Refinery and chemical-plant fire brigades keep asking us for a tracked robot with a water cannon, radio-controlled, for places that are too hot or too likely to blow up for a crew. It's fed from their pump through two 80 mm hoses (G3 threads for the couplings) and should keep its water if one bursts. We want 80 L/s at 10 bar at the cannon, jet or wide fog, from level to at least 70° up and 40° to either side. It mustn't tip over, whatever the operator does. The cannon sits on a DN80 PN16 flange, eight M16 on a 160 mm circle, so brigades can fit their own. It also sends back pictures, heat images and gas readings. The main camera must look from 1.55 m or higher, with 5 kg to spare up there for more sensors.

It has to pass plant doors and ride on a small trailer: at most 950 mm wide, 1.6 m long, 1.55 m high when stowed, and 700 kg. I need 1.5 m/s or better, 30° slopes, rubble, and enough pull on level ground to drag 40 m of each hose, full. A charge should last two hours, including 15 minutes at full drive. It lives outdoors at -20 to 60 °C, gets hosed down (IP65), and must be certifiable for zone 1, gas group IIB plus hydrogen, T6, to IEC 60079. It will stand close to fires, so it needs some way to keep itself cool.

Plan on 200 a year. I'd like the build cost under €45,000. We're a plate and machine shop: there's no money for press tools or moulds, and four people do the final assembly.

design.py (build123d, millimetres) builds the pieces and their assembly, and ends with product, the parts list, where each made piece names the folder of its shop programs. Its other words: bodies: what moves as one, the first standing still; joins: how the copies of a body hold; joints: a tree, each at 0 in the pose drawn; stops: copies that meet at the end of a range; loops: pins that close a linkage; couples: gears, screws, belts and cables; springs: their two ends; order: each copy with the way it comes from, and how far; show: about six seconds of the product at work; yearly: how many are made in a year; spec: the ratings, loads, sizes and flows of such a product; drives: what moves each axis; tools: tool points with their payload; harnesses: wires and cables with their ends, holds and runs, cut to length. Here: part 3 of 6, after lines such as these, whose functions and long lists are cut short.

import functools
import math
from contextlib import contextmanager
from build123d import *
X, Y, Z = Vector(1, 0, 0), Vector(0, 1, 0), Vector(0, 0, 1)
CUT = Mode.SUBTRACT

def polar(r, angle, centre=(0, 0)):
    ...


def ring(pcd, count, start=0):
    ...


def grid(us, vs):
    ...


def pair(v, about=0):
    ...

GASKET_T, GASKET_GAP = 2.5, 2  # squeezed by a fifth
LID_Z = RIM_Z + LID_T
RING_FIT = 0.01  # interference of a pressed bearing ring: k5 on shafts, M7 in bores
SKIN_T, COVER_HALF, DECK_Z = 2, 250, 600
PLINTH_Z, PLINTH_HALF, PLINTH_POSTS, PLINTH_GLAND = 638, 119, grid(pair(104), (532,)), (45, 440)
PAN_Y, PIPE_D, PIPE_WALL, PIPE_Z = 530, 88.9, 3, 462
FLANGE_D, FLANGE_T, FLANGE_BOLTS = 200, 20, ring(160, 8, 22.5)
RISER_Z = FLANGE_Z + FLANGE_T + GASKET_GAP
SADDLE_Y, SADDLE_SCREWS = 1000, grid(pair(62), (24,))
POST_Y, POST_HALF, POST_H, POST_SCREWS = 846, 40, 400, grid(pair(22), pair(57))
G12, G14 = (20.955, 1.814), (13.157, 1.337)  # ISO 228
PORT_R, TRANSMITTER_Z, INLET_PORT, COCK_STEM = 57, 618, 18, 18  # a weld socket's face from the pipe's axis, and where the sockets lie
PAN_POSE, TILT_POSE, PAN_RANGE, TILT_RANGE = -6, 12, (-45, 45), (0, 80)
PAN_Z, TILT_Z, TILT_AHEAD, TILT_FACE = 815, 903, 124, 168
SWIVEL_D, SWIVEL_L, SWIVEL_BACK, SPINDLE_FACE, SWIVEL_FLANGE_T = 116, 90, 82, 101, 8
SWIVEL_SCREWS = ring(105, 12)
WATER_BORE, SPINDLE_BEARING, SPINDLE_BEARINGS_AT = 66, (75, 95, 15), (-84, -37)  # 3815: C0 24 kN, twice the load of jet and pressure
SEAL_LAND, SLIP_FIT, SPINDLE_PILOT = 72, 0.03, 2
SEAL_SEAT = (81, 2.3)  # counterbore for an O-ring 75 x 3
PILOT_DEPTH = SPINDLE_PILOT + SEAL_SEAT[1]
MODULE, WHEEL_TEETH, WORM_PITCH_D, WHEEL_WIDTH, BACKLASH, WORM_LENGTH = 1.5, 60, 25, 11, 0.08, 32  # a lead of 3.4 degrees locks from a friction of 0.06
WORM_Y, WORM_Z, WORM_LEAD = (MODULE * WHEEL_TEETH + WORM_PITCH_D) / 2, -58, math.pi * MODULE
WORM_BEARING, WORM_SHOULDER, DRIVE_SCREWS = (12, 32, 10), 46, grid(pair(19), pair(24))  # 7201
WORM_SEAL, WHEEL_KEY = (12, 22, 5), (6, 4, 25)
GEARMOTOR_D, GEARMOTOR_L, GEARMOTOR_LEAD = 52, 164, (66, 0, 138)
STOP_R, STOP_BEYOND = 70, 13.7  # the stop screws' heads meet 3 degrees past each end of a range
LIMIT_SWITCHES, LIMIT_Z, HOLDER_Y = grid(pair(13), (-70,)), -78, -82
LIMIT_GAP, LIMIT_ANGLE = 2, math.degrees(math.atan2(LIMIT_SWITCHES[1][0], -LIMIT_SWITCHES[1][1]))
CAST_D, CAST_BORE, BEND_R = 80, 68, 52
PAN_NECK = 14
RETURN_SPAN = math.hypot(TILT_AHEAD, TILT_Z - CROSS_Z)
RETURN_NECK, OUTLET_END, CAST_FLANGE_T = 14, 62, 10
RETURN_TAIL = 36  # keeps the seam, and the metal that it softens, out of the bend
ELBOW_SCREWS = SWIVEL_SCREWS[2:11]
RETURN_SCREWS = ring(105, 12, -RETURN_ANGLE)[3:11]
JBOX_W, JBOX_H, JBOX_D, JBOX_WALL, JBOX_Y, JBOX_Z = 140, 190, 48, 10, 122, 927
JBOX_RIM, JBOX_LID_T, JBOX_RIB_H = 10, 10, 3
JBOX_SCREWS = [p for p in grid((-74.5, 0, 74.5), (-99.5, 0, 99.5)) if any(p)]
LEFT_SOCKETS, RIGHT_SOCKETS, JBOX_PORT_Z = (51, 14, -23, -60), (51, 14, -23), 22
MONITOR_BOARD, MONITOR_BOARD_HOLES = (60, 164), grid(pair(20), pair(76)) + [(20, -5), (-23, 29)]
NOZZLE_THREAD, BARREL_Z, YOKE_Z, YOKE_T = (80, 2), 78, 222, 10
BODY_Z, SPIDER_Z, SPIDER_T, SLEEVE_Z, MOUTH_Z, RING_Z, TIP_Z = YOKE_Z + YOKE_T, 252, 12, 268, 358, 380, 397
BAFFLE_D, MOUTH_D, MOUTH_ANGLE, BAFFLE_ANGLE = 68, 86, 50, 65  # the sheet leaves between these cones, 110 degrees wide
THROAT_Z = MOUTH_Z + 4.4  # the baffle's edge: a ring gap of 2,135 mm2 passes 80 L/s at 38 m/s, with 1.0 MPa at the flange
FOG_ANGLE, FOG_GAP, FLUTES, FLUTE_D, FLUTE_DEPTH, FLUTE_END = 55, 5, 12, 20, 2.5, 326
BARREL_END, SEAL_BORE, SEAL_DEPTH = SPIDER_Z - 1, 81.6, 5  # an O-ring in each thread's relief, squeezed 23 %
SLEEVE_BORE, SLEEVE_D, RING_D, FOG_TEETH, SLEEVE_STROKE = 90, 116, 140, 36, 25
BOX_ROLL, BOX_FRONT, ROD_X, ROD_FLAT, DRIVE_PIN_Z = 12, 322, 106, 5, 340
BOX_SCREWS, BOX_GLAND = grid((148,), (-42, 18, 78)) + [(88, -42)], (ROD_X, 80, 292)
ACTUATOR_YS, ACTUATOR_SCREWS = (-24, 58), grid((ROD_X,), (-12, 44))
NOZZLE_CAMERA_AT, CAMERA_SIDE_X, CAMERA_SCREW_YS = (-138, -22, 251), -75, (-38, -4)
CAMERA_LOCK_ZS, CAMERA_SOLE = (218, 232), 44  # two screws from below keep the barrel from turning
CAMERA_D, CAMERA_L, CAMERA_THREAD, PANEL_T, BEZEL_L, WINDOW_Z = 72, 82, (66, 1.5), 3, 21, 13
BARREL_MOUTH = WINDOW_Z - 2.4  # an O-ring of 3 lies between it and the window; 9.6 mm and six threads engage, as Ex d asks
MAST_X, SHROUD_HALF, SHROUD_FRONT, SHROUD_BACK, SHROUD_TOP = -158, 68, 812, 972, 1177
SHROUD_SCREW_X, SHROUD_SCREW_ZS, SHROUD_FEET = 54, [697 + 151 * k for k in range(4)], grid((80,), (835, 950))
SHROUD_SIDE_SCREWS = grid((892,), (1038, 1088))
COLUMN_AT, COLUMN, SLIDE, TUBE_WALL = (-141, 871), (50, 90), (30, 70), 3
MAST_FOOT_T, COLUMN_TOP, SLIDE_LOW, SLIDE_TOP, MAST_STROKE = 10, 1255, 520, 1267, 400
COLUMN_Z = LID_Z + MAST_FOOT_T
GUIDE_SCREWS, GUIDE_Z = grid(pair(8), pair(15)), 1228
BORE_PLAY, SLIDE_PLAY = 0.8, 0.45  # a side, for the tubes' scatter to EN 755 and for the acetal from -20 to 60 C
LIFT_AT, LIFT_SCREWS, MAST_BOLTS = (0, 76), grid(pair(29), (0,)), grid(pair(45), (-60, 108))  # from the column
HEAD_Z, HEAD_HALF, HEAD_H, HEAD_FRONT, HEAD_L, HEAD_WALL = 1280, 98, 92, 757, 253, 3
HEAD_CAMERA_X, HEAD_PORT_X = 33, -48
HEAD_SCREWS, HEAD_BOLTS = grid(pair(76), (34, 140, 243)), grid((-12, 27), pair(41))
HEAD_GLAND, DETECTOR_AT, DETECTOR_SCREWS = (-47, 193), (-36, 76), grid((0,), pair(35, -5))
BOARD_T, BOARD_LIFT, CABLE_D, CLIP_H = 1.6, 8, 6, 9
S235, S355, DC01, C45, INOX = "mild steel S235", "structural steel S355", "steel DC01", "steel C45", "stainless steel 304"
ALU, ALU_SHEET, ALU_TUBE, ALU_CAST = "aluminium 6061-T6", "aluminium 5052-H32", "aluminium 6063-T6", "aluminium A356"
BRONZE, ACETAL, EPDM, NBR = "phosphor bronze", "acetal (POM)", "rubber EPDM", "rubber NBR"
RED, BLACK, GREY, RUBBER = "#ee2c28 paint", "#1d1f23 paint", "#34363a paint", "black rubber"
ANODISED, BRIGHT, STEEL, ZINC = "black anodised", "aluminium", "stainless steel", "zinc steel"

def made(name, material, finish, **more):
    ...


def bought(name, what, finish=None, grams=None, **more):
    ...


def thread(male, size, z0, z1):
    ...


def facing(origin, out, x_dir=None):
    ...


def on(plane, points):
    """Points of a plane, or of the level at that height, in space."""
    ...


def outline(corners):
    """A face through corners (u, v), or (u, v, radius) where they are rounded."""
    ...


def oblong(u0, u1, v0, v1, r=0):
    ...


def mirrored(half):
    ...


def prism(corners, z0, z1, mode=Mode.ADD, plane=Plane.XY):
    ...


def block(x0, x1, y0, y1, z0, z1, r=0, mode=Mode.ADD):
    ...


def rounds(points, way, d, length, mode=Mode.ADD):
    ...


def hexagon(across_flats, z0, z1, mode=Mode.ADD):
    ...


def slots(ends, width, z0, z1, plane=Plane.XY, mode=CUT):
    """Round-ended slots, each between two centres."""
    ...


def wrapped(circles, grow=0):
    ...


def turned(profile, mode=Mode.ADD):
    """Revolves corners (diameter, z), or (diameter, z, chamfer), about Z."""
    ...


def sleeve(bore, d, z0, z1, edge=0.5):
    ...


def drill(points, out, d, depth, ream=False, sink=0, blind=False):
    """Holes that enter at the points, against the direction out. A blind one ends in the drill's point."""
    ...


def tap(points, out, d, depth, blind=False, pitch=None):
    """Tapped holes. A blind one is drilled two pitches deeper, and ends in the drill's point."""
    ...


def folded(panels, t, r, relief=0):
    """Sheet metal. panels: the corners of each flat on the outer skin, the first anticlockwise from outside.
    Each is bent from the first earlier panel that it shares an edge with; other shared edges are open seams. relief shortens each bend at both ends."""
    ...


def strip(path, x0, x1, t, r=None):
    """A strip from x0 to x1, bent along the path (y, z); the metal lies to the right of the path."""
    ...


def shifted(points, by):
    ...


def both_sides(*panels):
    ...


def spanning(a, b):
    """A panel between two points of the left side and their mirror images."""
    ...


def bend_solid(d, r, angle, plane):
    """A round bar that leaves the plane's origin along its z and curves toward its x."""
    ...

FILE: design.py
@made("Pipe saddle", INOX, STEEL)
def make_pipe_saddle():
    with BuildPart() as p:
        strip([(38, LID_Z), (0, LID_Z), (0, PIPE_Z - 20)], -75, 75, 4, 5)
        rounds([(0, 0, PIPE_Z)], Y, PIPE_D + 0.2, 4, CUT)
        drill(on(LID_Z + 4, SADDLE_SCREWS), Z, 9, 4)
    return p.part


@made("Flange gasket", EPDM, RUBBER)
def make_flange_gasket():
    with BuildPart() as p:
        rounds([(0, 0, 0)], Z, FLANGE_D, GASKET_T)
        drill([(0, 0, GASKET_T)], Z, 84, GASKET_T)
        drill(on(GASKET_T, FLANGE_BOLTS), Z, 18, GASKET_T)
    return p.part


RISER_TOP, PAN_STOPS = PAN_Z - SPINDLE_FACE - SWIVEL_FLANGE_T, pair(PAN_RANGE[1] + STOP_BEYOND, 90)


@made("Riser flange", INOX, RED)
def make_riser_flange():
    with BuildPart() as p:
        sleeve(81, FLANGE_D, 0, FLANGE_T, 1)
        drill(on(FLANGE_T, FLANGE_BOLTS), Z, 18, FLANGE_T)
    return p.part


@made("Riser", INOX, RED)
def make_riser():
    port, waist, top = (z - RISER_Z - FLANGE_T for z in (TRANSMITTER_Z, PLINTH_Z, RISER_TOP))
    with BuildPart() as p:
        turned([(80, 0), (PIPE_D + 1, 0), (PIPE_D + 1, waist), (82, top), (72, top), (80, waist)])
        drill([(0, -(PIPE_D + 1) / 2, port)], -Y, 20, 8)
    return p.part


@made("Riser plate", INOX, RED)
def make_riser_plate():
    """At each end of the pan range a front lug's edge comes under a limit switch; the rear lugs carry the stop screws."""
    lug = 18
    trip = round(PAN_RANGE[1] + LIMIT_ANGLE + math.degrees(math.asin(lug / 2 / STOP_R)))
    with BuildPart() as p:
        rounds([(0, 0, 0)], Z, SWIVEL_D, SWIVEL_FLANGE_T)
        slots([(polar(50, a), polar(STOP_R, a)) for a in pair(trip, -90) + PAN_STOPS], lug, 0, SWIVEL_FLANGE_T, mode=Mode.ADD)
        tap(on(SWIVEL_FLANGE_T, [polar(STOP_R, a) for a in PAN_STOPS]), Z, 8, SWIVEL_FLANGE_T)
        drill([(0, 0, SWIVEL_FLANGE_T)], Z, WATER_BORE, SWIVEL_FLANGE_T)
        drill(on(SWIVEL_FLANGE_T, SWIVEL_SCREWS), Z, 5.5, SWIVEL_FLANGE_T)
        rounds([(0, 0, SWIVEL_FLANGE_T)], -Z, SEAL_SEAT[0], PILOT_DEPTH, CUT)  # holds the O-ring and centres the spindle
    return p.part


# ==== Self-cooling spray
VALVE_Z = 532


@bought("Weld nipple", "weld nipple R1/2 x 42", STEEL, material=INOX, threads=[thread(True, G12, 12, 0)])
def make_weld_nipple():
    with BuildPart() as p:
        turned([(15, -30), (21.3, -30), (21.3, 0), (G12[0], 0), (G12[0], 12), (15, 12)])
    return p.part


@bought("Spray valve", "solenoid valve G1/2, normally shut, 16 bar, Ex m coil 24 V 8 W with a potted cable", "brass", 520)
def make_spray_valve():
    with BuildPart() as p:
        hexagon(30, 0, 54)
        rounds([(0, 0, 27)], X, 34, 62)
        rounds([(0, 0, 0)], Z, 13, 54, CUT)
        for z, out in ((0, -Z), (54, Z)):
            tap([(0, 0, z)], out, G12[0], 13, pitch=G12[1])
    return p.part


@bought("Spray pipe", "barrel nipple R1/2 x 400", STEEL, material=INOX, threads=[thread(True, G12, -12, 0), thread(True, G12, 388, 376)])
def make_spray_pipe():
    with BuildPart() as p:
        turned([(15, -12), (G12[0], -12), (G12[0], 0), (21.3, 0), (21.3, 376), (G12[0], 376), (G12[0], 388), (15, 388)])
    return p.part


@bought("Spray head", "full-cone mist nozzle G1/2, 120 deg", "brass", material="brass CW617N")
def make_spray_head():
    with BuildPart() as p:
        hexagon(30, 0, 18)
        turned([(0, 18), (28, 18), (28, 28), (14, 36), (0, 36)])
        turned([(0, 0), (15, 0), (15, 26), (5, 32), (5, 36), (0, 36)], CUT)
        tap([(0, 0, 0)], -Z, G12[0], 13, pitch=G12[1])
    return p.part


def post_half(depth):
    """A channel with a foot; its web faces -y."""
    face = -44
    knee, top = (POST_HALF, face, SKIN_T), (POST_HALF, face, POST_H)
    folded([spanning(knee, top)] + both_sides([knee, (POST_HALF, face + depth, SKIN_T), (POST_HALF, face + depth, POST_H), top]) + [spanning((POST_HALF, face - 22, SKIN_T), knee)], SKIN_T, SKIN_T)
    drill(on(SKIN_T, [q for q in POST_SCREWS if q[1] < 0]), Z, 6, SKIN_T)


@made("Spray post front", DC01, RED)
def make_spray_post_front():
    with BuildPart() as p:
        post_half(48)
        slots([((-30, POST_H - 26 - 16 * k), (-6, POST_H - 18 - 16 * k)) for k in range(4)], 5, -50, 50, Plane.YZ)
    return p.part


@made("Spray post back", DC01, BLACK)
def make_spray_post_back():
    with BuildPart() as p:
        post_half(40)
    return p.part


# ==== Mast: x and y count from the column's middle
GUIDE_FACES = [facing((0, -COLUMN[1] / 2, GUIDE_Z), -Y, X)] + [facing((s * COLUMN[0] / 2, 0, GUIDE_Z), X * s, Y * s) for s in (1, -1)]
SHOE_PINS = [(COLUMN[0] / 2 - TUBE_WALL, y, SLIDE_LOW + 20) for y in pair(18)]


@made("Mast foot", ALU, BRIGHT)
def make_mast_foot():
    with BuildPart() as p:
        block(-58, 58, -74, 122, 0, MAST_FOOT_T, 10)
        drill(on(MAST_FOOT_T, MAST_BOLTS), Z, 9, MAST_FOOT_T)
        drill([(0, 0, MAST_FOOT_T)], Z, 20, MAST_FOOT_T)
        tap(on(MAST_FOOT_T, shifted(LIFT_SCREWS, LIFT_AT)), Z, 6, MAST_FOOT_T)
    return p.part


@made("Mast column", ALU_TUBE, BRIGHT)
def make_mast_column():
    """Plain stock tube."""
    x, y = (v / 2 for v in COLUMN)
    with BuildPart() as p:
        block(*pair(x), *pair(y), COLUMN_Z, COLUMN_TOP, 2)
        block(*pair(x - TUBE_WALL), *pair(y - TUBE_WALL), COLUMN_Z, COLUMN_TOP, 0.5, CUT)
        for face in GUIDE_FACES:
            drill(on(face, GUIDE_SCREWS), face.z_dir, 5.5, TUBE_WALL)
        drill([(0, -COLUMN[1] / 2, COLUMN_Z + 14)], -Y, 6, TUBE_WALL)  # drain
    return p.part


@made("Mast slide", ALU_TUBE, BRIGHT)
def make_mast_slide():
    with BuildPart() as p:
        for inset, mode in ((0, Mode.ADD), (TUBE_WALL, CUT)):
            block(*pair(SLIDE[0] / 2 - inset), *pair(SLIDE[1] / 2 - inset), SLIDE_LOW, SLIDE_TOP, mode=mode)
        drill([(SLIDE[0] / 2, y, z) for _, y, z in SHOE_PINS], X, 6, SLIDE[0])
    return p.part


def guide(z0, z1):
    block(*pair(COLUMN[0] / 2 - TUBE_WALL - BORE_PLAY), *pair(COLUMN[1] / 2 - TUBE_WALL - BORE_PLAY), z0, z1, 2)
    x, y = (v / 2 + SLIDE_PLAY for v in SLIDE)
    block(-x, x, -y, y, z0, z1, mode=CUT)
    rounds(on(z0, grid(pair(x - 2.6), pair(y - 2.6))), Z, 8.6, z1 - z0, CUT)


@made("Mast guide", ACETAL, "black plastic")
def make_mast_guide():
    with BuildPart() as p:
        guide(*pair(COLUMN_TOP - GUIDE_Z, GUIDE_Z))
        for face in GUIDE_FACES:
            drill(on(face.offset(-TUBE_WALL - BORE_PLAY), GUIDE_SCREWS), face.z_dir, 6, 5.8)
    return p.part


@made("Guide shim", INOX, STEEL)
def make_guide_shim():
    """Picked from 0.3 to 1.2 thick to fill the gap to the column, so the screws draw nothing across air."""
    with BuildPart() as p:
        block(-15, 15, -24, 24, -BORE_PLAY, 0, 2)
        drill(on(0, GUIDE_SCREWS), Z, 5.5, BORE_PLAY)
    return p.part


@made("Mast shoe", ACETAL, "black plastic")
def make_mast_shoe():
    with BuildPart() as p:
        guide(SLIDE_LOW, SLIDE_LOW + 40)
        drill(SHOE_PINS, X, 6, COLUMN[0] - 2 * TUBE_WALL)
    return p.part


def guide_plate(half):
    block(-half, half, -26, 26, 0, 3, 3)
    drill(on(3, GUIDE_SCREWS), Z, 5.5, 3)


@made("Front guide plate", ALU_SHEET, ANODISED)
def make_front_guide_plate():
    with BuildPart() as p:
        guide_plate(20)
    return p.part


@made("Side guide plate", ALU_SHEET, BRIGHT)
def make_side_guide_plate():
    with BuildPart() as p:
        guide_plate(24)
        drill([(0, 0, 3)], Z, 6, 3)
    return p.part


@made("Mast cap", ALU, BLACK)
def make_mast_cap():
    top = HEAD_Z - HEAD_WALL - SLIDE_TOP
    with BuildPart() as p:
        prism(mirrored([(36, -48, 6), (36, 50, 6), (16, 94, 8)]), 0, top)
        tap(on(top, HEAD_BOLTS), Z, 6, top)
        drill(on(top, [LIFT_AT]), Z, 9, top)
    return p.part


LIFT = "tubular linear actuator 24 V 40 W, 500 N, 400 mm, self-locking lead screw, end switches and Hall encoder, flameproof Ex d IIB+H2 T6, IP66"
LIFT_TOP = 1130 - COLUMN_Z


@bought("Mast actuator", LIFT, BLACK, 1900)
def make_mast_actuator():
    with BuildPart() as p:
        turned([(0, 0), (42, 0), (42, LIFT_TOP, 2), (20.1, LIFT_TOP), (20.1, LIFT_TOP - 30), (30.1, LIFT_TOP - 30), (30.1, LIFT_TOP - 60 - MAST_STROKE), (0, LIFT_TOP - 60 - MAST_STROKE)])
        block(-37, 37, -14, 14, 0, 8, 6)
        drill(on(8, LIFT_SCREWS), Z, 6.6, 8)
    return p.part


@bought("Mast actuator rod", LIFT, "blackened steel", 600)
def make_mast_actuator_rod():
    low, top = LIFT_TOP - 60 - MAST_STROKE, SLIDE_TOP - COLUMN_Z
    with BuildPart() as p:
        turned([(0, low), (30, low), (30, low + 30), (20, low + 30), (20, top), (0, top)])
        tap([(0, 0, top)], Z, 8, 20)
    return p.part


def shroud_half(side):
    """One side of the mast shroud with its tapered front lip, half of the back, and a foot; x counts from the shroud's middle."""
    low = DECK_Z + SKIN_T
    wall = [(SHROUD_HALF, SHROUD_FRONT, low), (SHROUD_HALF, SHROUD_BACK, low), (SHROUD_HALF, SHROUD_BACK, SHROUD_TOP), (SHROUD_HALF, SHROUD_FRONT, SHROUD_TOP)]
    panels = [wall[::side], [wall[0], wall[3], (46, SHROUD_FRONT, SHROUD_TOP), (16, SHROUD_FRONT, low)], [wall[2], wall[1], (0.2, SHROUD_BACK, low), (0.2, SHROUD_BACK, SHROUD_TOP)],
              [wall[1], wall[0], (SHROUD_HALF + 20, SHROUD_FRONT + 4, low), (SHROUD_HALF + 20, SHROUD_BACK - 4, low)]]
    with BuildPart() as p:
        folded([[(side * x, y, z) for x, y, z in panel] for panel in panels], SKIN_T, SKIN_T)
        drill([(side * SHROUD_SCREW_X, SHROUD_FRONT, z) for z in SHROUD_SCREW_ZS], -Y, 5.5, SKIN_T)
        drill([(side * SHROUD_HALF, *q) for q in SHROUD_SIDE_SCREWS], X * side, 6.4, SKIN_T)
        drill([(side * x, y, low) for x, y in SHROUD_FEET], Z, 6, SKIN_T)
    return p.part


@made("Left shroud", DC01, RED)
def make_left_shroud():
    return shroud_half(1)


@made("Right shroud", DC01, RED)
def make_right_shroud():
    return shroud_half(-1)


@made("Shroud front", DC01, BLACK)
def make_shroud_front():
    with BuildPart() as p:
        block(-62, 62, DECK_Z + 3, SHROUD_TOP - 16, 0, SKIN_T, 2)
        rounds([(0, SHROUD_TOP + 36, 0)], Z, 140, SKIN_T, CUT)
        drill(on(SKIN_T, grid(pair(SHROUD_SCREW_X), SHROUD_SCREW_ZS)), Z, 6.4, SKIN_T)
    return p.part


# ==== Sensor head: x from its middle, y from its face, z from the shell's rim
HEAD_COLUMN = (COLUMN_AT[0] - MAST_X, COLUMN_AT[1] - HEAD_FRONT)
HEAD_BEVEL, HEAD_FACE_HALF, HEAD_CHAMFER, HEAD_BACK = 20, 88, 12, HEAD_L - SKIN_T
HEAD_SECTION = [(HEAD_HALF, 0), (HEAD_HALF, HEAD_H - HEAD_CHAMFER), (HEAD_HALF - HEAD_CHAMFER, HEAD_H)]
FACET_Y, FACET_X, FACET_Z = 34, 86, 40  # a facet grows along each lower edge toward the back


@made("Head shell", ALU_SHEET, RED)
def make_head_shell():
    (foot, _), eave, roof = ([(x, y, z) for y in (HEAD_BEVEL, HEAD_BACK)] for x, z in HEAD_SECTION)
    crease = [(HEAD_HALF, FACET_Y, 0), (HEAD_HALF, HEAD_BACK, FACET_Z)]
    with BuildPart() as p:
        folded([spanning(*roof)] + both_sides([roof[0], *eave, roof[1]], [eave[0], foot, *crease, eave[1]], [crease[0], (FACET_X, HEAD_BACK, 0), crease[1]]), SKIN_T, SKIN_T)
        block(-66, 66, 44, 232, HEAD_H - SKIN_T, HEAD_H, 8, CUT)
        drill(on(HEAD_H, HEAD_SCREWS), Z, 4.5, SKIN_T)
        slots([((y, 42 + (y - 55) / 8), (y, 64)) for y in range(55, 155, 9)], 3.5, HEAD_HALF - SKIN_T, HEAD_HALF, Plane.YZ)
    return p.part


@made("Head face", ALU_SHEET, RED)
def make_head_face():
    middle, top = HEAD_H / 2 - 2, HEAD_H - 4
    face = [(HEAD_FACE_HALF, 0, 0), (HEAD_FACE_HALF, 0, top - HEAD_CHAMFER), (HEAD_FACE_HALF - HEAD_CHAMFER, 0, top)]
    rim = [(x, HEAD_BEVEL - 1.1, z) for x, z in HEAD_SECTION]
    with BuildPart() as p:
        folded([mirrored(face), spanning(face[2], rim[2])] + both_sides(*[[face[k], rim[k], rim[k + 1], face[k + 1]] for k in (0, 1)]), HEAD_WALL, HEAD_WALL, HEAD_WALL / 2)
        drill([(HEAD_CAMERA_X, 0, middle)], -Y, CAMERA_THREAD[0] + 0.6, HEAD_WALL)
        drill([(HEAD_PORT_X + u, 0, middle + v) for u, v in [(0, 0)] + ring(18, 6) + ring(36, 12) + ring(54, 18)], -Y, 3.5, HEAD_WALL)
    return p.part


@made("Head back", ALU_SHEET, RED)
def make_head_back():
    with BuildPart() as p:
        prism(mirrored([(FACET_X, 0), (HEAD_HALF, FACET_Z), *HEAD_SECTION[1:]]), 0, SKIN_T)
    return p.part


@bought("Head pillar", f"hexagon spacer M4 x {HEAD_H - SKIN_T}, female at both ends", BRIGHT, material=ALU)
def make_head_pillar():
    with BuildPart() as p:
        hexagon(8, 0, HEAD_H - SKIN_T)
        for z, out in ((0, -Z), (HEAD_H - SKIN_T, Z)):
            tap([(0, 0, z)], out, 4, 10)
    return p.part


@made("Head lid", ALU_SHEET, RED)
def make_head_lid():
    with BuildPart() as p:
        block(-84, 84, 25, HEAD_L - 2, 0, 1.5, 6)
        drill(on(1.5, HEAD_SCREWS), Z, 5, 1.5)
    return p.part


@made("Head base", ALU_SHEET, BLACK)
def make_head_base():
    with BuildPart() as p:
        prism(mirrored([(HEAD_FACE_HALF, 0, 3), (HEAD_HALF, HEAD_BEVEL, 3), (HEAD_HALF, FACET_Y), (FACET_X, HEAD_L, 3)]), -HEAD_WALL, 0)
        drill(on(0, HEAD_SCREWS + shifted(DETECTOR_SCREWS, DETECTOR_AT)), Z, 5, HEAD_WALL)
        drill(on(0, shifted(HEAD_BOLTS, HEAD_COLUMN)), Z, 6.6, HEAD_WALL)
        drill(on(0, shifted([LIFT_AT], HEAD_COLUMN) + [HEAD_GLAND]), Z, 16.2, HEAD_WALL)
    return p.part


TRUNK_L, TRUNK_X = 520, HEAD_GLAND[0] - 13


@made("Cable trunk", ALU_SHEET, BLACK)
def make_cable_trunk():
    with BuildPart() as p:
        strip([(-17, 18), (-17, 0), (17, 0), (17, 18)][::-1], 0, TRUNK_L, SKIN_T)
    return p.part


# ==== Cameras
@made("Camera barrel", ALU, BRIGHT, threads=[thread(True, CAMERA_THREAD, BARREL_MOUTH, 0)])
def make_camera_barrel():
    floor = 9 - CAMERA_L
    with BuildPart() as p:
        turned([(0, -CAMERA_L), (CAMERA_D, -CAMERA_L, 3), (CAMERA_D, -PANEL_T), (63.5, -PANEL_T), (63.5, 0), (CAMERA_THREAD[0], 0), (CAMERA_THREAD[0], BARREL_MOUTH, 1),
                (56, BARREL_MOUTH, 0.3), (56, floor), (0, floor)])
        tap([(0, 0, -CAMERA_L)], -Z, 16, 9, pitch=1.5)
    return p.part


def bezel(d):
    seat = WINDOW_Z + 5.1
    with BuildPart() as p:
        turned([(CAMERA_THREAD[0], 0), (d, 0, 1), (d, BEZEL_L, 1.5), (54, BEZEL_L, 1.5), (54, seat), (CAMERA_THREAD[0] + 0.5, seat), (CAMERA_THREAD[0] + 0.5, seat - 4), (CAMERA_THREAD[0], seat - 4)])
        drill(on(BEZEL_L, ring(d - 9, 4, 20)), Z, 3, 1.5, blind=True)  # for a pin spanner
    return p.part


@made("Large bezel", ALU, BRIGHT, threads=[thread(False, CAMERA_THREAD, 0, WINDOW_Z + 1)])
def make_large_bezel():
    return bezel(94)


@made("Small bezel", ALU, BRIGHT, threads=[thread(False, CAMERA_THREAD, 0, WINDOW_Z + 1)])
def make_small_bezel():
    return bezel(78)


def window():
    with BuildPart() as p:
        sleeve(0, 63, WINDOW_Z, WINDOW_Z + 5, 0.3)
    return p.part


@bought("Camera window", "toughened glass disc 63 x 5", "clear", material="glass")
def make_camera_window():
    return window()


@bought("Imager window", "germanium window 63 x 5", "#55654f plastic", 83, material="glass")
def make_imager_window():
    return window()


CORE_WELL = 24  # at the core's back, where its cable is soldered on


def camera_core():
    with BuildPart() as p:
        turned([(0, 9 - CAMERA_L + CORE_WELL), (28, 9 - CAMERA_L + CORE_WELL), (28, 9 - CAMERA_L), (55.8, 9 - CAMERA_L, 1), (55.8, WINDOW_Z - 0.2), (50, WINDOW_Z - 0.2), (46, 2), (26, 2), (26, 8), (20, 8), (14, 4), (0, 5)])
        rounds(on(2, ring(36, 4)), Z, 6, 3)
    return p.part


@bought("Camera module", "colour camera module 24 V 3 W, composite video, with infrared lamps", "dark grey plastic", 160)
def make_camera_module():
    return camera_core()


@bought("Thermal imager", "thermal imaging camera core 384 x 288, 24 V 3 W, composite video", "dark grey plastic", 190)
def make_thermal_imager():
    return camera_core()


# ==== Monitor swivels: pan and tilt share their pieces
WORM_ENDS = [facing((s * SWIVEL_D / 2, WORM_Y, WORM_Z), X * s, Y) for s in (-1, 1)]  # motor, knob
GREASE_FACE, GREASE_PORTS = facing(polar(SWIVEL_D / 2, -40), Vector(polar(1, -40)), Z), grid((-12, -46, -80), (0,))
LOWER_SEAT_END, BORE_LEAD_IN = SPINDLE_BEARINGS_AT[0] + SPINDLE_BEARING[2], 0.8


@made("Swivel housing", ALU, RED)
def make_swivel_housing():
    """Only the lower bearing's own seat is tight; the upper one slides in."""
    r, mouth = SWIVEL_D / 2, SPINDLE_BEARING[1] + SLIP_FIT
    with BuildPart() as p:
        prism([(-r, -r, r), (r, -r, r), (r, SWIVEL_BACK, 2), (-r, SWIVEL_BACK, 2)], -SWIVEL_L, 0)
        drill([(0, 0, 0)], Z, SPINDLE_BEARING[1] - RING_FIT, -SPINDLE_BEARINGS_AT[0], ream=True)
        drill([(0, 0, 0)], Z, mouth, -LOWER_SEAT_END, ream=True)
        turned([(0, 0), (mouth + 2 * BORE_LEAD_IN, 0), (mouth, -BORE_LEAD_IN), (0, -BORE_LEAD_IN)], CUT)
        rounds([(0, 0, 0)], -Z, 89, SWIVEL_L, CUT)
        drill([WORM_ENDS[1].origin], X, WORM_BEARING[1] - RING_FIT, SWIVEL_D, ream=True)
        tap(on(0, SWIVEL_SCREWS), Z, 5, 10, blind=True)
        for end in WORM_ENDS:
            tap(on(end, DRIVE_SCREWS), end.z_dir, 4, 10, blind=True)
        tap([(x, SWIVEL_BACK, z) for x, z in JBOX_STRAP], Y, 6, 10, blind=True)
        tap([(0, -r, LIMIT_Z + 5)], -Y, 4, 7.2, blind=True)
        tap([(0, STOP_R, -SWIVEL_L)], -Z, 8, 12, blind=True)
        tap(on(GREASE_FACE, GREASE_PORTS), GREASE_FACE.z_dir, 5, 11)
    return p.part


CLIP_Z = SPINDLE_BEARINGS_AT[1] + SPINDLE_BEARING[2]
WHEEL_KEY_Z = -53


@made("Swivel spindle", ALU, ANODISED)
def make_swivel_spindle():
    """It steps down from the lower bearing's seat to the upper one's and again to the seal's land, so nothing tight passes over either."""
    seat, d, pilot, shoulder, face = SPINDLE_BEARING[0] + RING_FIT, SPINDLE_BEARING[0] - SLIP_FIT, SEAL_SEAT[0] - 0.1, SPINDLE_BEARINGS_AT[0], -SPINDLE_FACE
    with BuildPart() as p:
        turned([(WATER_BORE, face - SPINDLE_PILOT), (pilot, face - SPINDLE_PILOT, 0.5), (pilot, face), (SWIVEL_D, face, 0.5), (SWIVEL_D, -SWIVEL_L - 1, 0.5), (81, -SWIVEL_L - 1),
                (81, shoulder), (seat, shoulder), (seat, LOWER_SEAT_END - 1), (d, LOWER_SEAT_END), (d, CLIP_Z), (72.5, CLIP_Z), (72.5, CLIP_Z + 1.6), (d, CLIP_Z + 1.6), (d, -17, 0.8),
                (SEAL_LAND, -17), (SEAL_LAND, -5.5, 1), (WATER_BORE, -5.5, 0.5)])
        slots([grid((0,), pair((WHEEL_KEY[2] - WHEEL_KEY[0]) / 2, WHEEL_KEY_Z))], WHEEL_KEY[0], SPINDLE_BEARING[0] / 2 - 2.5, seat / 2, Plane.YZ)  # DIN 6885-3
        tap(on(face, SWIVEL_SCREWS), -Z, 5, SPINDLE_FACE - SWIVEL_L - 1)
    return p.part


@bought("Retaining ring", "snap ring for a 75 mm shaft", STEEL, material="stainless spring steel 301", flexible=True)
def make_retaining_ring():
    with BuildPart() as p:
        turned([(72.5, 0), (80.5, 0), (80.5, 1.5), (72.5, 1.5)])
        block(0, 45, -3, 3, 0, 2, mode=CUT)
    return p.part


@made("Seal carrier", ALU, ANODISED)
def make_seal_carrier():
    bore, groove, d = SEAL_LAND + 0.3, SEAL_LAND + 5.2, SPINDLE_BEARING[1] - 0.04
    with BuildPart() as p:
        turned([(90, CLIP_Z + 0.1), (d, CLIP_Z + 0.1, 0.5), (d, 0, 0.5), (SEAL_SEAT[0], 0), (SEAL_SEAT[0], -SEAL_SEAT[1]), (WATER_BORE, -SEAL_SEAT[1]), (WATER_BORE, -5), (bore, -5),
                (bore, -9.5), (groove, -9.5), (groove, -13.5), (bore, -13.5), (bore, -16.5, 0.8), (90, -16.5)])
    return p.part


WHEEL_OUTSIDE, THROAT_D, THROAT_R = 94.6, MODULE * (WHEEL_TEETH + 2), 13


def throat(z):
    """How far the worm's thread falls back from the wheel at that height beside its axis."""
    return math.hypot(WORM_PITCH_D / 2, z) - WORM_PITCH_D / 2


def tooth_gap(z):
    """A section of the gap between two involute teeth of 20 degrees; it follows the worm's round and its lead."""
    pitch_r, flank = MODULE * WHEEL_TEETH / 2, math.radians(20)
    base_r, radii = pitch_r * math.cos(flank), [pitch_r + throat(z) + MODULE * v for v in (-1.25, 0, 1.2)]
    involute = lambda r: math.tan(math.acos(base_r / r)) - math.acos(base_r / r)
    width = math.pi * MODULE / 2 + BACKLASH - 2 * throat(z) * math.tan(flank)
    middle = 180 / WHEEL_TEETH + math.degrees(z * MODULE / WORM_PITCH_D / pitch_r)
    up, down = ([(*polar(r, middle + s * math.degrees(width / (2 * pitch_r) + involute(r) - involute(pitch_r))), z) for r in radii] for s in (-1, 1))
    return Wire([Edge.make_three_point_arc(*up), Edge.make_line(up[2], down[2]), Edge.make_three_point_arc(*down[::-1]), Edge.make_line(down[0], up[0])])


@made("Worm wheel", BRONZE, "bronze")
def make_worm_wheel():
    """Its teeth wrap 52 degrees of the worm and touch it along a line: 340 MPa at the rated torque, of 425 allowed (DIN 3996)."""
    low, high = LOWER_SEAT_END - WORM_Z, SPINDLE_BEARINGS_AT[1] - WORM_Z
    gap = Solid.make_loft([tooth_gap(k * (WHEEL_WIDTH + 1) / 4) for k in range(-2, 3)])
    with BuildPart() as p:
        rounds([(0, 0, -WHEEL_WIDTH / 2)], Z, WHEEL_OUTSIDE, WHEEL_WIDTH)
        Torus(THROAT_D / 2 + THROAT_R, THROAT_R, mode=CUT)
        add([gap.rotate(Axis.Z, 360 * k / WHEEL_TEETH) for k in range(WHEEL_TEETH)], mode=CUT)
        rounds([(0, 0, low)], Z, 80, high - low, CUT)
        sleeve(SPINDLE_BEARING[0] + SLIP_FIT, 83, low, high)
        block(0, SPINDLE_BEARING[0] / 2 + 1.7, *pair(WHEEL_KEY[0] / 2), low, high, mode=CUT)
    return p.part


WORM_ROOT, WORM_TIP = WORM_PITCH_D - 2.5 * MODULE, WORM_PITCH_D + 2 * MODULE
WORM_GAP = WORM_LEAD / 2 + BACKLASH - 2.5 * MODULE * math.tan(math.radians(20))  # width of the groove at its root
KNOB_Z, KNOB_PIN_Z, WORM_END = 72, 6, WORM_SHOULDER + WORM_BEARING[2]


@made("Worm", "alloy steel 42CrMo4", "blackened steel")
def make_worm():  # single start, right-handed
    journal, half, flank = WORM_BEARING[0] + RING_FIT, WORM_LENGTH / 2, 4 * math.tan(math.radians(20))
    with BuildPart() as p:
        turned([(0, -WORM_END), (journal, -WORM_END, 0.5), (journal, -WORM_SHOULDER), (17, -WORM_SHOULDER), (17, -half), (WORM_TIP, -half), (WORM_TIP, half), (17, half), (17, WORM_SHOULDER),
                (journal, WORM_SHOULDER), (journal, KNOB_Z, 0.5), (9.95, KNOB_Z), (9.95, KNOB_Z + 15, 1), (0, KNOB_Z + 15)])
        root = WORM_ROOT / 2
        groove = Plane.XZ * outline([(root, -WORM_GAP / 2), (root + 4, -WORM_GAP / 2 - flank), (root + 4, WORM_GAP / 2 + flank), (root, WORM_GAP / 2)])
        turn = Solid.sweep(groove, Wire([Edge.make_helix(WORM_LEAD, WORM_LEAD, root)]), is_frenet=True).rotate(Axis.Z, 180)
        for k in range(-4, 4):
            add(Pos(0, 0, k * WORM_LEAD) * turn, mode=CUT)
        block(-2, 2, -7, 7, -WORM_END, 6 - WORM_END, mode=CUT)
        drill([(5, 0, KNOB_Z + KNOB_PIN_Z)], X, 3, 10)
    return p.part

@made("Worm cover", ALU, ANODISED)
def make_worm_cover():
    with BuildPart() as p:
        block(-24, 24, -29, 29, 0, 8, 5)
        rounds([(0, 0, 0)], -Z, WORM_BEARING[1] - 0.1, 1.9)
        rounds([(0, 0, WORM_SEAL[2])], -Z, WORM_SEAL[1], 7, CUT)
        drill([(0, 0, 8)], Z, 12.5, 8)
        drill(on(8, DRIVE_SCREWS), Z, 4.5, 8)
    return p.part


@bought("Override knob", "lobed knob 56 with a steel hub, bore 10 H7, cross hole 3", "black plastic", 45)
def make_override_knob():
    with BuildPart() as p:
        turned([(0, 0), (22, 0), (22, 12), (56, 15), (56, 28, 3), (0, 28)])
        rounds(on(10, ring(66, 7)), Z, 18, 20, CUT)
        rounds([(0, 0, 0)], Z, 10, 18, CUT)
        drill([(11, 0, KNOB_PIN_Z)], X, 3, 22)
    return p.part


GEARMOTOR = "geared DC motor 52, 24 V 60 W, 120 rpm, 3 N m, with a potentiometer geared to 20 output turns and suppression capacitors, flameproof Ex d IIB+H2 T6, IP67"


@bought("Gearmotor", GEARMOTOR, BLACK, 1250)
def make_gearmotor():
    with BuildPart() as p:
        block(-29, 29, -26.5, 26.5, 0, 8, 4)
        turned([(27, -1.9), (WORM_BEARING[1] - 0.05, -1.9), (WORM_BEARING[1] - 0.05, 0), (GEARMOTOR_D, 0), (GEARMOTOR_D, GEARMOTOR_L, 2), (0, GEARMOTOR_L), (0, 0), (27, 0)])
        turned([(0, 0), (10.1, 0), (10.1, 20), (30.1, 20), (30.1, 30.2), (0, 30.2)], CUT)
        for d, back, length in ((15, 0, 46), (19, 3, 7), (22, 14, 26)):  # its gland
            rounds([Vector(GEARMOTOR_LEAD) - X * back], -X, d, length)
        drill(on(8, [q[::-1] for q in DRIVE_SCREWS]), Z, 4.5, 8)
    return p.part


@bought("Gearmotor shaft", GEARMOTOR, "steel", 80)
def make_gearmotor_shaft():
    with BuildPart() as p:
        turned([(0, -1.5), (10, -1.5), (10, 20.1), (30, 20.1), (30, 30.1), (0, 30.1)])
        block(-1.95, 1.95, -4.5, 4.5, -7.5, 0)
    return p.part


@made("Switch holder", ALU, ANODISED)
def make_switch_holder():
    with BuildPart() as p:
        block(-23, 23, HOLDER_Y, -50, 0, 10, 3)
        rounds([(0, 0, 0)], Z, SWIVEL_D, 10, CUT)
        tap(on(10, LIMIT_SWITCHES), Z, 12, 10, pitch=1)
        drill([(0, HOLDER_Y, 5)], -Y, 4.5, 25)
    return p.part


@bought("Limit switch", "inductive proximity switch M12 x 1, 24 V, NPN, 4 mm on all metals (factor 1), encapsulated Ex m, IP67", STEEL, 30, threads=[thread(True, (12, 1), -20, 10)])
def make_limit_switch():
    face = LIMIT_GAP - SPINDLE_FACE - LIMIT_Z  # set by the thread, held by the nut
    with BuildPart() as p:
        turned([(0, face), (12, face), (12, 34), (8, 36), (8, 40), (0, 40)])
        hexagon(15, 10, 14)
    return p.part


# ==== Cast waterway: each elbow's z leaves its flange's face, and it bends toward x
# They are butt-welded in a fixture, and only then are their flanges faced and drilled. The seam behind the tilt swivel is dressed flush.
def waterway(d, neck, r, angle, tail, lead=0):
    """A neck, a bend and a straight tail; lead lengthens both ends."""
    end = Pos(r, 0, neck) * Rot(0, angle, 0) * Pos(-r, 0, 0)
    return Solid.make_cylinder(d / 2, neck + lead, Plane.XY.offset(-lead)).fuse(bend_solid(d, r, angle, Plane.XY.offset(neck)), Solid.make_cylinder(d / 2, tail + lead, Plane(end)))


PAN_ELBOW = (PAN_NECK, BEND_R, 90, TILT_FACE + RETURN_NECK - RETURN_TAIL - BEND_R)
RETURN_BEND = (RETURN_NECK, RETURN_SPAN / 2, 180, RETURN_TAIL)
OUTLET_ELBOW = (TILT_FACE - SPINDLE_FACE - BEND_R, BEND_R, 90, OUTLET_END - BEND_R)
SPOT_FACE, CAM_R, CAM_BLANK_D = 9.5, 80, 166
SECTOR_HOLES = [polar(63, 10 * k) for k in range(9)]  # inside the limit switches' track
TILT_STOPS = (180 + TILT_RANGE[0] - STOP_BEYOND, 180 + TILT_RANGE[1] + STOP_BEYOND)


def cast_flange(z0, d=SWIVEL_D):
    """What lies outside the swivel's rim is a plate whose back is drafted from the parting."""
    r, z1, ridge = CAST_D / 2, CAST_FLANGE_T, CAST_FLANGE_T - 0.5
    flange = Solid.revolve(Plane.XZ * outline([(0, z0), (SWIVEL_D / 2, z0), (SWIVEL_D / 2, z1), (r, z1 + 1.5, 2.5), (r, z1 + 3.9), (0, z1 + 3.9)]), 360, Axis.Z)
    plate = Solid.extrude(Plane.YZ.offset(-d) * outline([(-d, z0), (d, z0), (d, ridge - d / 50), (0, ridge), (-d, ridge - d / 50)]), (2 * d, 0, 0))
    return flange.fuse(plate & Solid.make_cylinder(d / 2, 2 * z1, Plane.XY.offset(z0))) if d > SWIVEL_D else flange


GAUGE_PORT = facing((0, -45, 25), -Y)
GAUGE_BOSS_D, GAUGE_BOSS_H, GAUGE_TAPER, GAUGE_FILLET = 22, 10, 0.1, 2.5


def gauge_boss(pipe, stock=0):
    """The pipe with the boss on it. The boss is cast against a chill, and its face is cut for the plug's bonded seal."""
    r = GAUGE_BOSS_D / 2
    boss = Solid.make_cone(r + GAUGE_TAPER * GAUGE_BOSS_H, r - GAUGE_TAPER * stock, GAUGE_BOSS_H + stock, GAUGE_PORT.offset(-GAUGE_BOSS_H))
    both = pipe.fuse(boss)
    return both.fillet(GAUGE_FILLET, new_edges(pipe, boss, combined=both))


@bought("Gauge plug", "pressure test nipple G1/4 with bonded seal and screw cap", STEEL, material=INOX, threads=[thread(True, G14, 0, -10)])
def make_gauge_plug():
    with BuildPart() as p:
        turned([(0, -10), (G14[0], -10, 0.5), (G14[0], 11), (16, 11), (16, 22, 2), (0, 22)])
        hexagon(17, 0, 8)
    return p.part


def elbow(path, screws, boss=lambda pipe: pipe):
    add(boss(waterway(CAST_D, *path)))
    add(waterway(CAST_BORE, *path), mode=CUT)
    rounds(on(SWIVEL_FLANGE_T, screws), Z, SPOT_FACE, 8, CUT)
    drill(on(0, screws), -Z, 5.5, SWIVEL_FLANGE_T)


@made("Pan elbow", ALU_CAST, RED)
def make_pan_elbow():
    with BuildPart() as p:
        add(cast_flange(0))
        elbow(PAN_ELBOW, ELBOW_SCREWS)
    return p.part


@made("Return bend", ALU_CAST, RED)
def make_return_bend():
    with BuildPart() as p:
        add(cast_flange(0))
        elbow(RETURN_BEND, RETURN_SCREWS, gauge_boss)
        tap([GAUGE_PORT.origin], -Y, G14[0], 13, pitch=G14[1])
    return p.part.fix()


def outlet_flange():
    """A sector covers both tilt limit switches and leaves one at each end of the range; two lugs carry the stop screws."""
    ends = [polar(CAM_R, a) for a in (-LIMIT_ANGLE, TILT_RANGE[1] / 2, TILT_RANGE[1] + LIMIT_ANGLE)]
    with BuildSketch() as flange:
        Circle(SWIVEL_D / 2)
        add(Face(Wire([Edge.make_line((0, 0), ends[0]), Edge.make_three_point_arc(*ends), Edge.make_line(ends[2], (0, 0))])))
        for angle in TILT_STOPS:
            add(outline([(50, -18), (STOP_R + 11, -10, 6), (STOP_R + 11, 10, 6), (50, 18)]).rotate(Axis.Z, angle))
        fillet([v for v in flange.vertices() if abs(math.hypot(v.X, v.Y) - SWIVEL_D / 2) < 0.01], 6.5)
    return flange.face()


@made("Outlet elbow", ALU_CAST, RED)
def make_outlet_elbow():
    with BuildPart() as p:
        add(cast_flange(0, CAM_BLANK_D))
        prism(outlet_flange(), 0, 2 * CAST_FLANGE_T, Mode.INTERSECT)
        elbow(OUTLET_ELBOW, ELBOW_SCREWS)
        rounds([(0, 0, 0)], Z, SEAL_SEAT[0], PILOT_DEPTH, CUT)
        tap(on(0, [polar(STOP_R, a) for a in TILT_STOPS]), -Z, 8, CAST_FLANGE_T)
        drill(on(0, SECTOR_HOLES), -Z, 4, CAST_FLANGE_T)
    return p.part


@made("Outlet spigot", ALU, RED, threads=[thread(True, NOZZLE_THREAD, BARREL_Z + 20, BARREL_Z + 4)])
def make_outlet_spigot():
    with BuildPart() as p:
        turned([(WATER_BORE, OUTLET_END, 1), (CAST_D, OUTLET_END, 0.5), (CAST_D, BARREL_Z - 6), (88, BARREL_Z - 6, 0.5), (88, BARREL_Z, 0.5), (77, BARREL_Z), (77, BARREL_Z + 4),
                (NOZZLE_THREAD[0], BARREL_Z + 4), (NOZZLE_THREAD[0], BARREL_Z + 20, 1.5), (WATER_BORE, BARREL_Z + 20, 0.5)])
    return p.part


# ==== Jet and fog nozzle
@made("Nozzle barrel", ALU, ANODISED, threads=[thread(False, NOZZLE_THREAD, BARREL_Z + SEAL_DEPTH, BARREL_Z + 19), thread(True, NOZZLE_THREAD, BARREL_END, BODY_Z + 4)])
def make_nozzle_barrel():
    d = NOZZLE_THREAD[0]
    with BuildPart() as p:
        turned([(d, BARREL_Z + SEAL_DEPTH), (SEAL_BORE, BARREL_Z + SEAL_DEPTH), (SEAL_BORE, BARREL_Z, 0.6),
                (92, BARREL_Z, 1), (92, 120), (88, 120), (88, 126), (92, 126), (92, 168), (88, 168), (88, 174), (92, 174), (92, 206), (98, 209), (98, YOKE_Z, 1),
                (d, YOKE_Z), (d, BODY_Z), (77, BODY_Z), (77, BODY_Z + 4), (d, BODY_Z + 4), (d, BARREL_END, 1.5), (WATER_BORE, BARREL_END, 0.5),
                (WATER_BORE, BARREL_Z + 23), (d + 0.5, BARREL_Z + 23), (d + 0.5, BARREL_Z + 19), (d, BARREL_Z + 19)])
    return p.part


SLEEVE_SEAL_Z, GUIDE_RINGS_AT, GUIDE_RING = 322, (295, 348), (5.6, 1.5)  # width and thickness
GUIDE_RING_BORE = SLEEVE_BORE - 0.1 - 2 * GUIDE_RING[1]


def cone_length(d0, d1, angle):
    return (d1 - d0) / 2 / math.tan(math.radians(angle))


@made("Nozzle body", ALU, BRIGHT, threads=[thread(False, NOZZLE_THREAD, BODY_Z + SEAL_DEPTH, SPIDER_Z - 2)])
def make_nozzle_body():
    d, land, seat = NOZZLE_THREAD[0], SLEEVE_BORE - 0.5, SPIDER_Z + SPIDER_T
    groove = lambda floor, z0, z1: [(land, z0), (floor, z0), (floor, z1), (land, z1)]
    rear, front = (groove(GUIDE_RING_BORE, z, z + GUIDE_RING[0]) for z in GUIDE_RINGS_AT)
    with BuildPart() as p:
        turned([(d, BODY_Z + SEAL_DEPTH), (SEAL_BORE, BODY_Z + SEAL_DEPTH), (SEAL_BORE, BODY_Z, 0.6), (100, BODY_Z, 1), (100, SLEEVE_Z, 1), (land, SLEEVE_Z),
                *rear, *groove(84.7, *pair(2, SLEEVE_SEAL_Z)), *front,  # the O-ring is squeezed 12 %, in silicone grease
                (land, MOUTH_Z, 0.8), (MOUTH_D, MOUTH_Z), (WATER_BORE, MOUTH_Z - cone_length(WATER_BORE, MOUTH_D, MOUTH_ANGLE)),
                (WATER_BORE, seat), (77, seat), (77, SPIDER_Z + 2), (d + 0.5, SPIDER_Z + 2), (d + 0.5, SPIDER_Z - 2), (d, SPIDER_Z - 2)])
    return p.part


@bought("Guide ring", f"guide ring for a {SLEEVE_BORE} mm bore, {GUIDE_RING[0]} x {GUIDE_RING[1]}, bronze-filled PTFE strip", "#6b4a2f plastic", material="PTFE", flexible=True)
def make_guide_ring():
    """The sleeve rides on two, at a friction of 0.1; its one-sided drive would jam it only at 0.27."""
    with BuildPart() as p:
        sleeve(GUIDE_RING_BORE, GUIDE_RING_BORE + 2 * GUIDE_RING[1], 0, GUIDE_RING[0] - 0.1, 0.3)
        block(0, SLEEVE_BORE, -1, 1, 0, GUIDE_RING[0], mode=CUT)
    return p.part


@made("Spider", INOX, STEEL)
def make_spider():
    with BuildPart() as p:
        sleeve(8.5, 76.9, 0, SPIDER_T)
        with BuildSketch() as windows:
            Circle(WATER_BORE / 2)
            Circle(10, mode=CUT)
            with PolarLocations(21, 3):
                Rectangle(28, 6, mode=CUT)
            fillet(windows.vertices(), 4.5)
        extrude(amount=SPIDER_T, mode=CUT)
    return p.part


STEM_TOP = 364


@made("Baffle stem", INOX, STEEL)
def make_baffle_stem():
    with BuildPart() as p:
        rounds([(0, 0, SPIDER_Z + SPIDER_T)], Z, 16, STEM_TOP - SPIDER_Z - SPIDER_T)
        tap([(0, 0, STEM_TOP)], Z, 8, 20, blind=True)
        tap([(0, 0, SPIDER_Z + SPIDER_T)], -Z, 8, 20, blind=True)
    return p.part


@made("Baffle", ALU, ANODISED)
def make_baffle():
    back = THROAT_Z - cone_length(20, BAFFLE_D, BAFFLE_ANGLE)
    with BuildPart() as p:
        turned([(16.1, back, 0.5), (20, back), (BAFFLE_D, THROAT_Z), (BAFFLE_D, 386, 2), (26, 390), (26, TIP_Z, 1.5), (8.5, TIP_Z), (8.5, STEM_TOP), (16.1, STEM_TOP)])
    return p.part


FOG_PLANE = facing((SLEEVE_BORE / 2, 0, MOUTH_Z + 0.5 + FOG_GAP / 2 / math.sin(math.radians(FOG_ANGLE))), Z.rotate(Axis.Y, FOG_ANGLE), Y)  # across a gap, on the axis of its round floor
FOG_RUN, PIN_SEAT, PIN_SEAT_W = 36, SLEEVE_D / 2 - 1, 23
FLUTE_PLACES = ring(SLEEVE_D + FLUTE_D - 2 * FLUTE_DEPTH, FLUTES, 180 / FLUTES)


@made("Pattern sleeve", ALU, ANODISED)
def make_pattern_sleeve():
    """Drawn back, the gaps let the sheet out at its full angle, while the teeth stand in it and turn part of it inward. Pushed out, the bore gathers it to a jet."""
    gap = FOG_PLANE * wrapped([((0, 0), FOG_GAP / 2), ((0, 20), FOG_GAP / 2)])
    with BuildPart() as p:
        turned([(SLEEVE_BORE, SLEEVE_Z, 1), (SLEEVE_D, SLEEVE_Z, 3), (SLEEVE_D, MOUTH_Z - 6), (RING_D, MOUTH_Z), (RING_D, RING_Z, 2), (126, RING_Z), (SLEEVE_BORE, MOUTH_Z)])
        extrude([gap.rotate(Axis.Z, 360 * k / FOG_TEETH) for k in range(FOG_TEETH)], amount=FOG_RUN, both=True, mode=CUT)
        rounds(on(SLEEVE_Z, FLUTE_PLACES), Z, FLUTE_D, FLUTE_END - SLEEVE_Z, CUT)
        block(PIN_SEAT, SLEEVE_D, *pair(PIN_SEAT_W), *pair(PIN_SEAT_W / 2, DRIVE_PIN_Z), mode=CUT)
        tap([(PIN_SEAT, 0, DRIVE_PIN_Z)], X, 8, 13)
    return p.part


@made("Drive pin", INOX, STEEL)
def make_drive_pin():
    with BuildPart() as p:
        turned([(8.5, PIN_SEAT, 0.5), (22, PIN_SEAT, 0.5), (22, PIN_SEAT + 8), (14, PIN_SEAT + 20), (14, ROD_X - ROD_FLAT, 0.5), (8.5, ROD_X - ROD_FLAT, 0.5)])
    return p.part


def rolled(points):
    """Points of the actuator box, which is rolled about the jet, in the nozzle's own frame."""
    return [(*tuple(Vector(q[:2]).rotate(Axis.Z, BOX_ROLL))[:2], *q[2:]) for q in points]


BOX_FLANGE = oblong(80, 156, -50, 86, 4)


@made("Nozzle yoke", ALU, ANODISED)
def make_nozzle_yoke():
    with BuildPart() as p:
        prism([(CAMERA_SIDE_X, 10, 2), (CAMERA_SIDE_X, -50, 2), (30, -52, 20)] + rolled(BOX_FLANGE) + [(40, 52, 15), (-32, 52, 30)], 0, YOKE_T)
        drill([(0, 0, YOKE_T)], Z, NOZZLE_THREAD[0] + 0.4, YOKE_T)
        tap(on(YOKE_T, rolled(BOX_SCREWS)), Z, 5, YOKE_T)
        drill(on(YOKE_T, rolled(ACTUATOR_SCREWS)), Z, 6.6, YOKE_T)
        tap([(CAMERA_SIDE_X, y, YOKE_T / 2) for y in CAMERA_SCREW_YS], -X, 5, 12, blind=True)
    return p.part


@made("Actuator box", ALU, ANODISED)
def make_actuator_box():
    with BuildPart() as p:
        prism(BOX_FLANGE, BODY_Z, BODY_Z + 6)
        block(*pair(26, ROD_X), -32, BOX_GLAND[1], BODY_Z, BOX_FRONT, 4)
        block(*pair(21, ROD_X), -27, BOX_GLAND[1] - 8, BODY_Z, BOX_FRONT - 8, 11, CUT)
        drill([(ROD_X, 0, BOX_FRONT)], Z, 22, 8, ream=True)
        drill(on(BODY_Z, BOX_SCREWS), -Z, 5.5, 6)
        tap([BOX_GLAND], Y, 16, 8, pitch=1.5)
    return p.part


@made("Rod bush", ACETAL, "#e8dfc4 plastic")
def make_rod_bush():
    with BuildPart() as p:
        turned([(16.3, -11, 0.5), (22.6, -11, 1), (22.6, -8.3), (22.08, -8.3), (22.08, 0), (34, 0), (34, 4, 1), (16.3, 4, 0.3)])  # the barb behind the wall
    return p.part


PUSHER = "linear actuator 24 V 24 W, 1000 N, 5 mm/s, 25 mm, self-locking lead screw, with potentiometer, flameproof Ex d IIB+H2 T6, IP67"


@bought("Conduit gland", "cable gland M16 x 1.5 with conduit nut, Ex e, polyamide, IP68", "black plastic", material="PA6", threads=[thread(True, (16, 1.5), 0, -8)])
def make_conduit_gland():
    with BuildPart() as p:
        turned([(0, -8), (16, -8), (16, 0), (23, 0), (23, 25, 2), (17, 25), (17, 28), (0, 28)])
        hexagon(19, 28, 34)
        turned([(0, -8), (CABLE_D + 0.1, -8), (CABLE_D + 0.1, 24), (13, 28), (13, 34), (0, 34)], mode=CUT)
    return p.part


@bought("Nozzle actuator", PUSHER, "dark grey plastic", 560)
def make_nozzle_actuator():
    """Leaving fog at 80 L/s takes 620 N with the sleeve's cocking at a friction of 0.1, and 930 N at 0.15."""
    with BuildPart() as p:
        block(*pair(19, ROD_X), *ACTUATOR_YS, BODY_Z, BODY_Z + 78, 10)
        rounds([(ROD_X, 0, BODY_Z + 25)], Z, 22.1, 10 + SLEEVE_STROKE, CUT)
        rounds([(ROD_X, 0, BODY_Z + 25)], Z, 16.1, 60, CUT)
        tap(on(BODY_Z, ACTUATOR_SCREWS), -Z, 6, 12)
    return p.part


@bought("Nozzle actuator rod", PUSHER, STEEL, 90)
def make_nozzle_actuator_rod():
    with BuildPart() as p:
        rounds([(ROD_X, 0, BODY_Z + 25)], Z, 22, 10)
        rounds([(ROD_X, 0, BODY_Z + 25)], Z, 16, DRIVE_PIN_Z + 10 - BODY_Z - 25)
        for side in (-1, 1):
            block(ROD_X + side * ROD_FLAT, ROD_X + side * 9, -9, 9, *pair(10, DRIVE_PIN_Z), mode=CUT)
        drill([(ROD_X + ROD_FLAT, 0, DRIVE_PIN_Z)], X, 8.4, 2 * ROD_FLAT)
    return p.part


@made("Camera bracket", INOX, STEEL)
def make_camera_bracket():
    (x, y, z), side = NOZZLE_CAMERA_AT, CAMERA_SIDE_X
    low, high, back = y - CAMERA_SOLE, y + 40, YOKE_Z - 12
    with BuildPart() as p:
        folded([[(x - 24, low, z), (side, low, z), (side, high, z), (x - 18, high, z), (x - 39, y + 17, z), (x - 39, y - 20, z)],
                [(side, high, z), (side, low, z), (side, low, back), (side, high, back)],
                [(side, low, z), (x - 24, low, z), (x - 24, low, back), (side, low, back)]], PANEL_T, PANEL_T)
        drill([NOZZLE_CAMERA_AT], Z, CAMERA_THREAD[0] + 0.4, PANEL_T)
        drill([(side, v, YOKE_Z + YOKE_T / 2) for v in CAMERA_SCREW_YS], X, 6, PANEL_T)
        drill([(side, y, YOKE_Z + YOKE_T + 4)], X, 6, PANEL_T)
        tap([(x, low, v) for v in CAMERA_LOCK_ZS], -Y, 4, PANEL_T)
    return p.part


# ==== Junction box on the pan stage: x to the left, y up, z ahead from its back. It is flameproof: its lid lies metal to metal, 16 wide and 8.4 from the seal to the screw holes
JBOX_SEAL_LINE = oblong(*pair(JBOX_W / 2 - JBOX_WALL + 2), *pair(JBOX_H / 2 - JBOX_WALL + 2), 13)
JBOX_SOLE = -JBOX_H / 2 - JBOX_RIM + 1
JBOX_FLOOR, STRAP_T, JBOX_FEET, JBOX_STRAP = 10, 5, grid(pair(35), (16,)), grid(pair(30), (-18, -80))
JBOX_PORTS = [facing((s * JBOX_W / 2, y, JBOX_PORT_Z), X * s, Y) for s, ys in ((1, LEFT_SOCKETS), (-1, RIGHT_SOCKETS)) for y in ys]


@made("Junction box", ALU, ANODISED)
def make_junction_box():
    with BuildPart() as p:
        block(*pair(JBOX_W / 2), JBOX_SOLE, JBOX_H / 2, 0, JBOX_D, 5)
        block(*pair(JBOX_W / 2 + JBOX_RIM), *pair(JBOX_H / 2 + JBOX_RIM), JBOX_D - JBOX_RIM, JBOX_D, 5)
        block(*pair(JBOX_W / 2 - JBOX_WALL), *pair(JBOX_H / 2 - JBOX_WALL), JBOX_FLOOR, JBOX_D, 11, CUT)
        for x, y in JBOX_SCREWS:
            in_sole = y < x == 0
            tap([(x, y, JBOX_D)], Z, 5, JBOX_RIM + 2 * in_sole, blind=in_sole)
        tap(on(JBOX_FLOOR, MONITOR_BOARD_HOLES), Z, 3, 5, blind=True)
        tap([(x, JBOX_SOLE, z) for x, z in JBOX_FEET], -Y, 6, 9, blind=True)
        for port in JBOX_PORTS:
            tap([port.origin], port.z_dir, 16, JBOX_WALL, pitch=1.5)
    return p.part
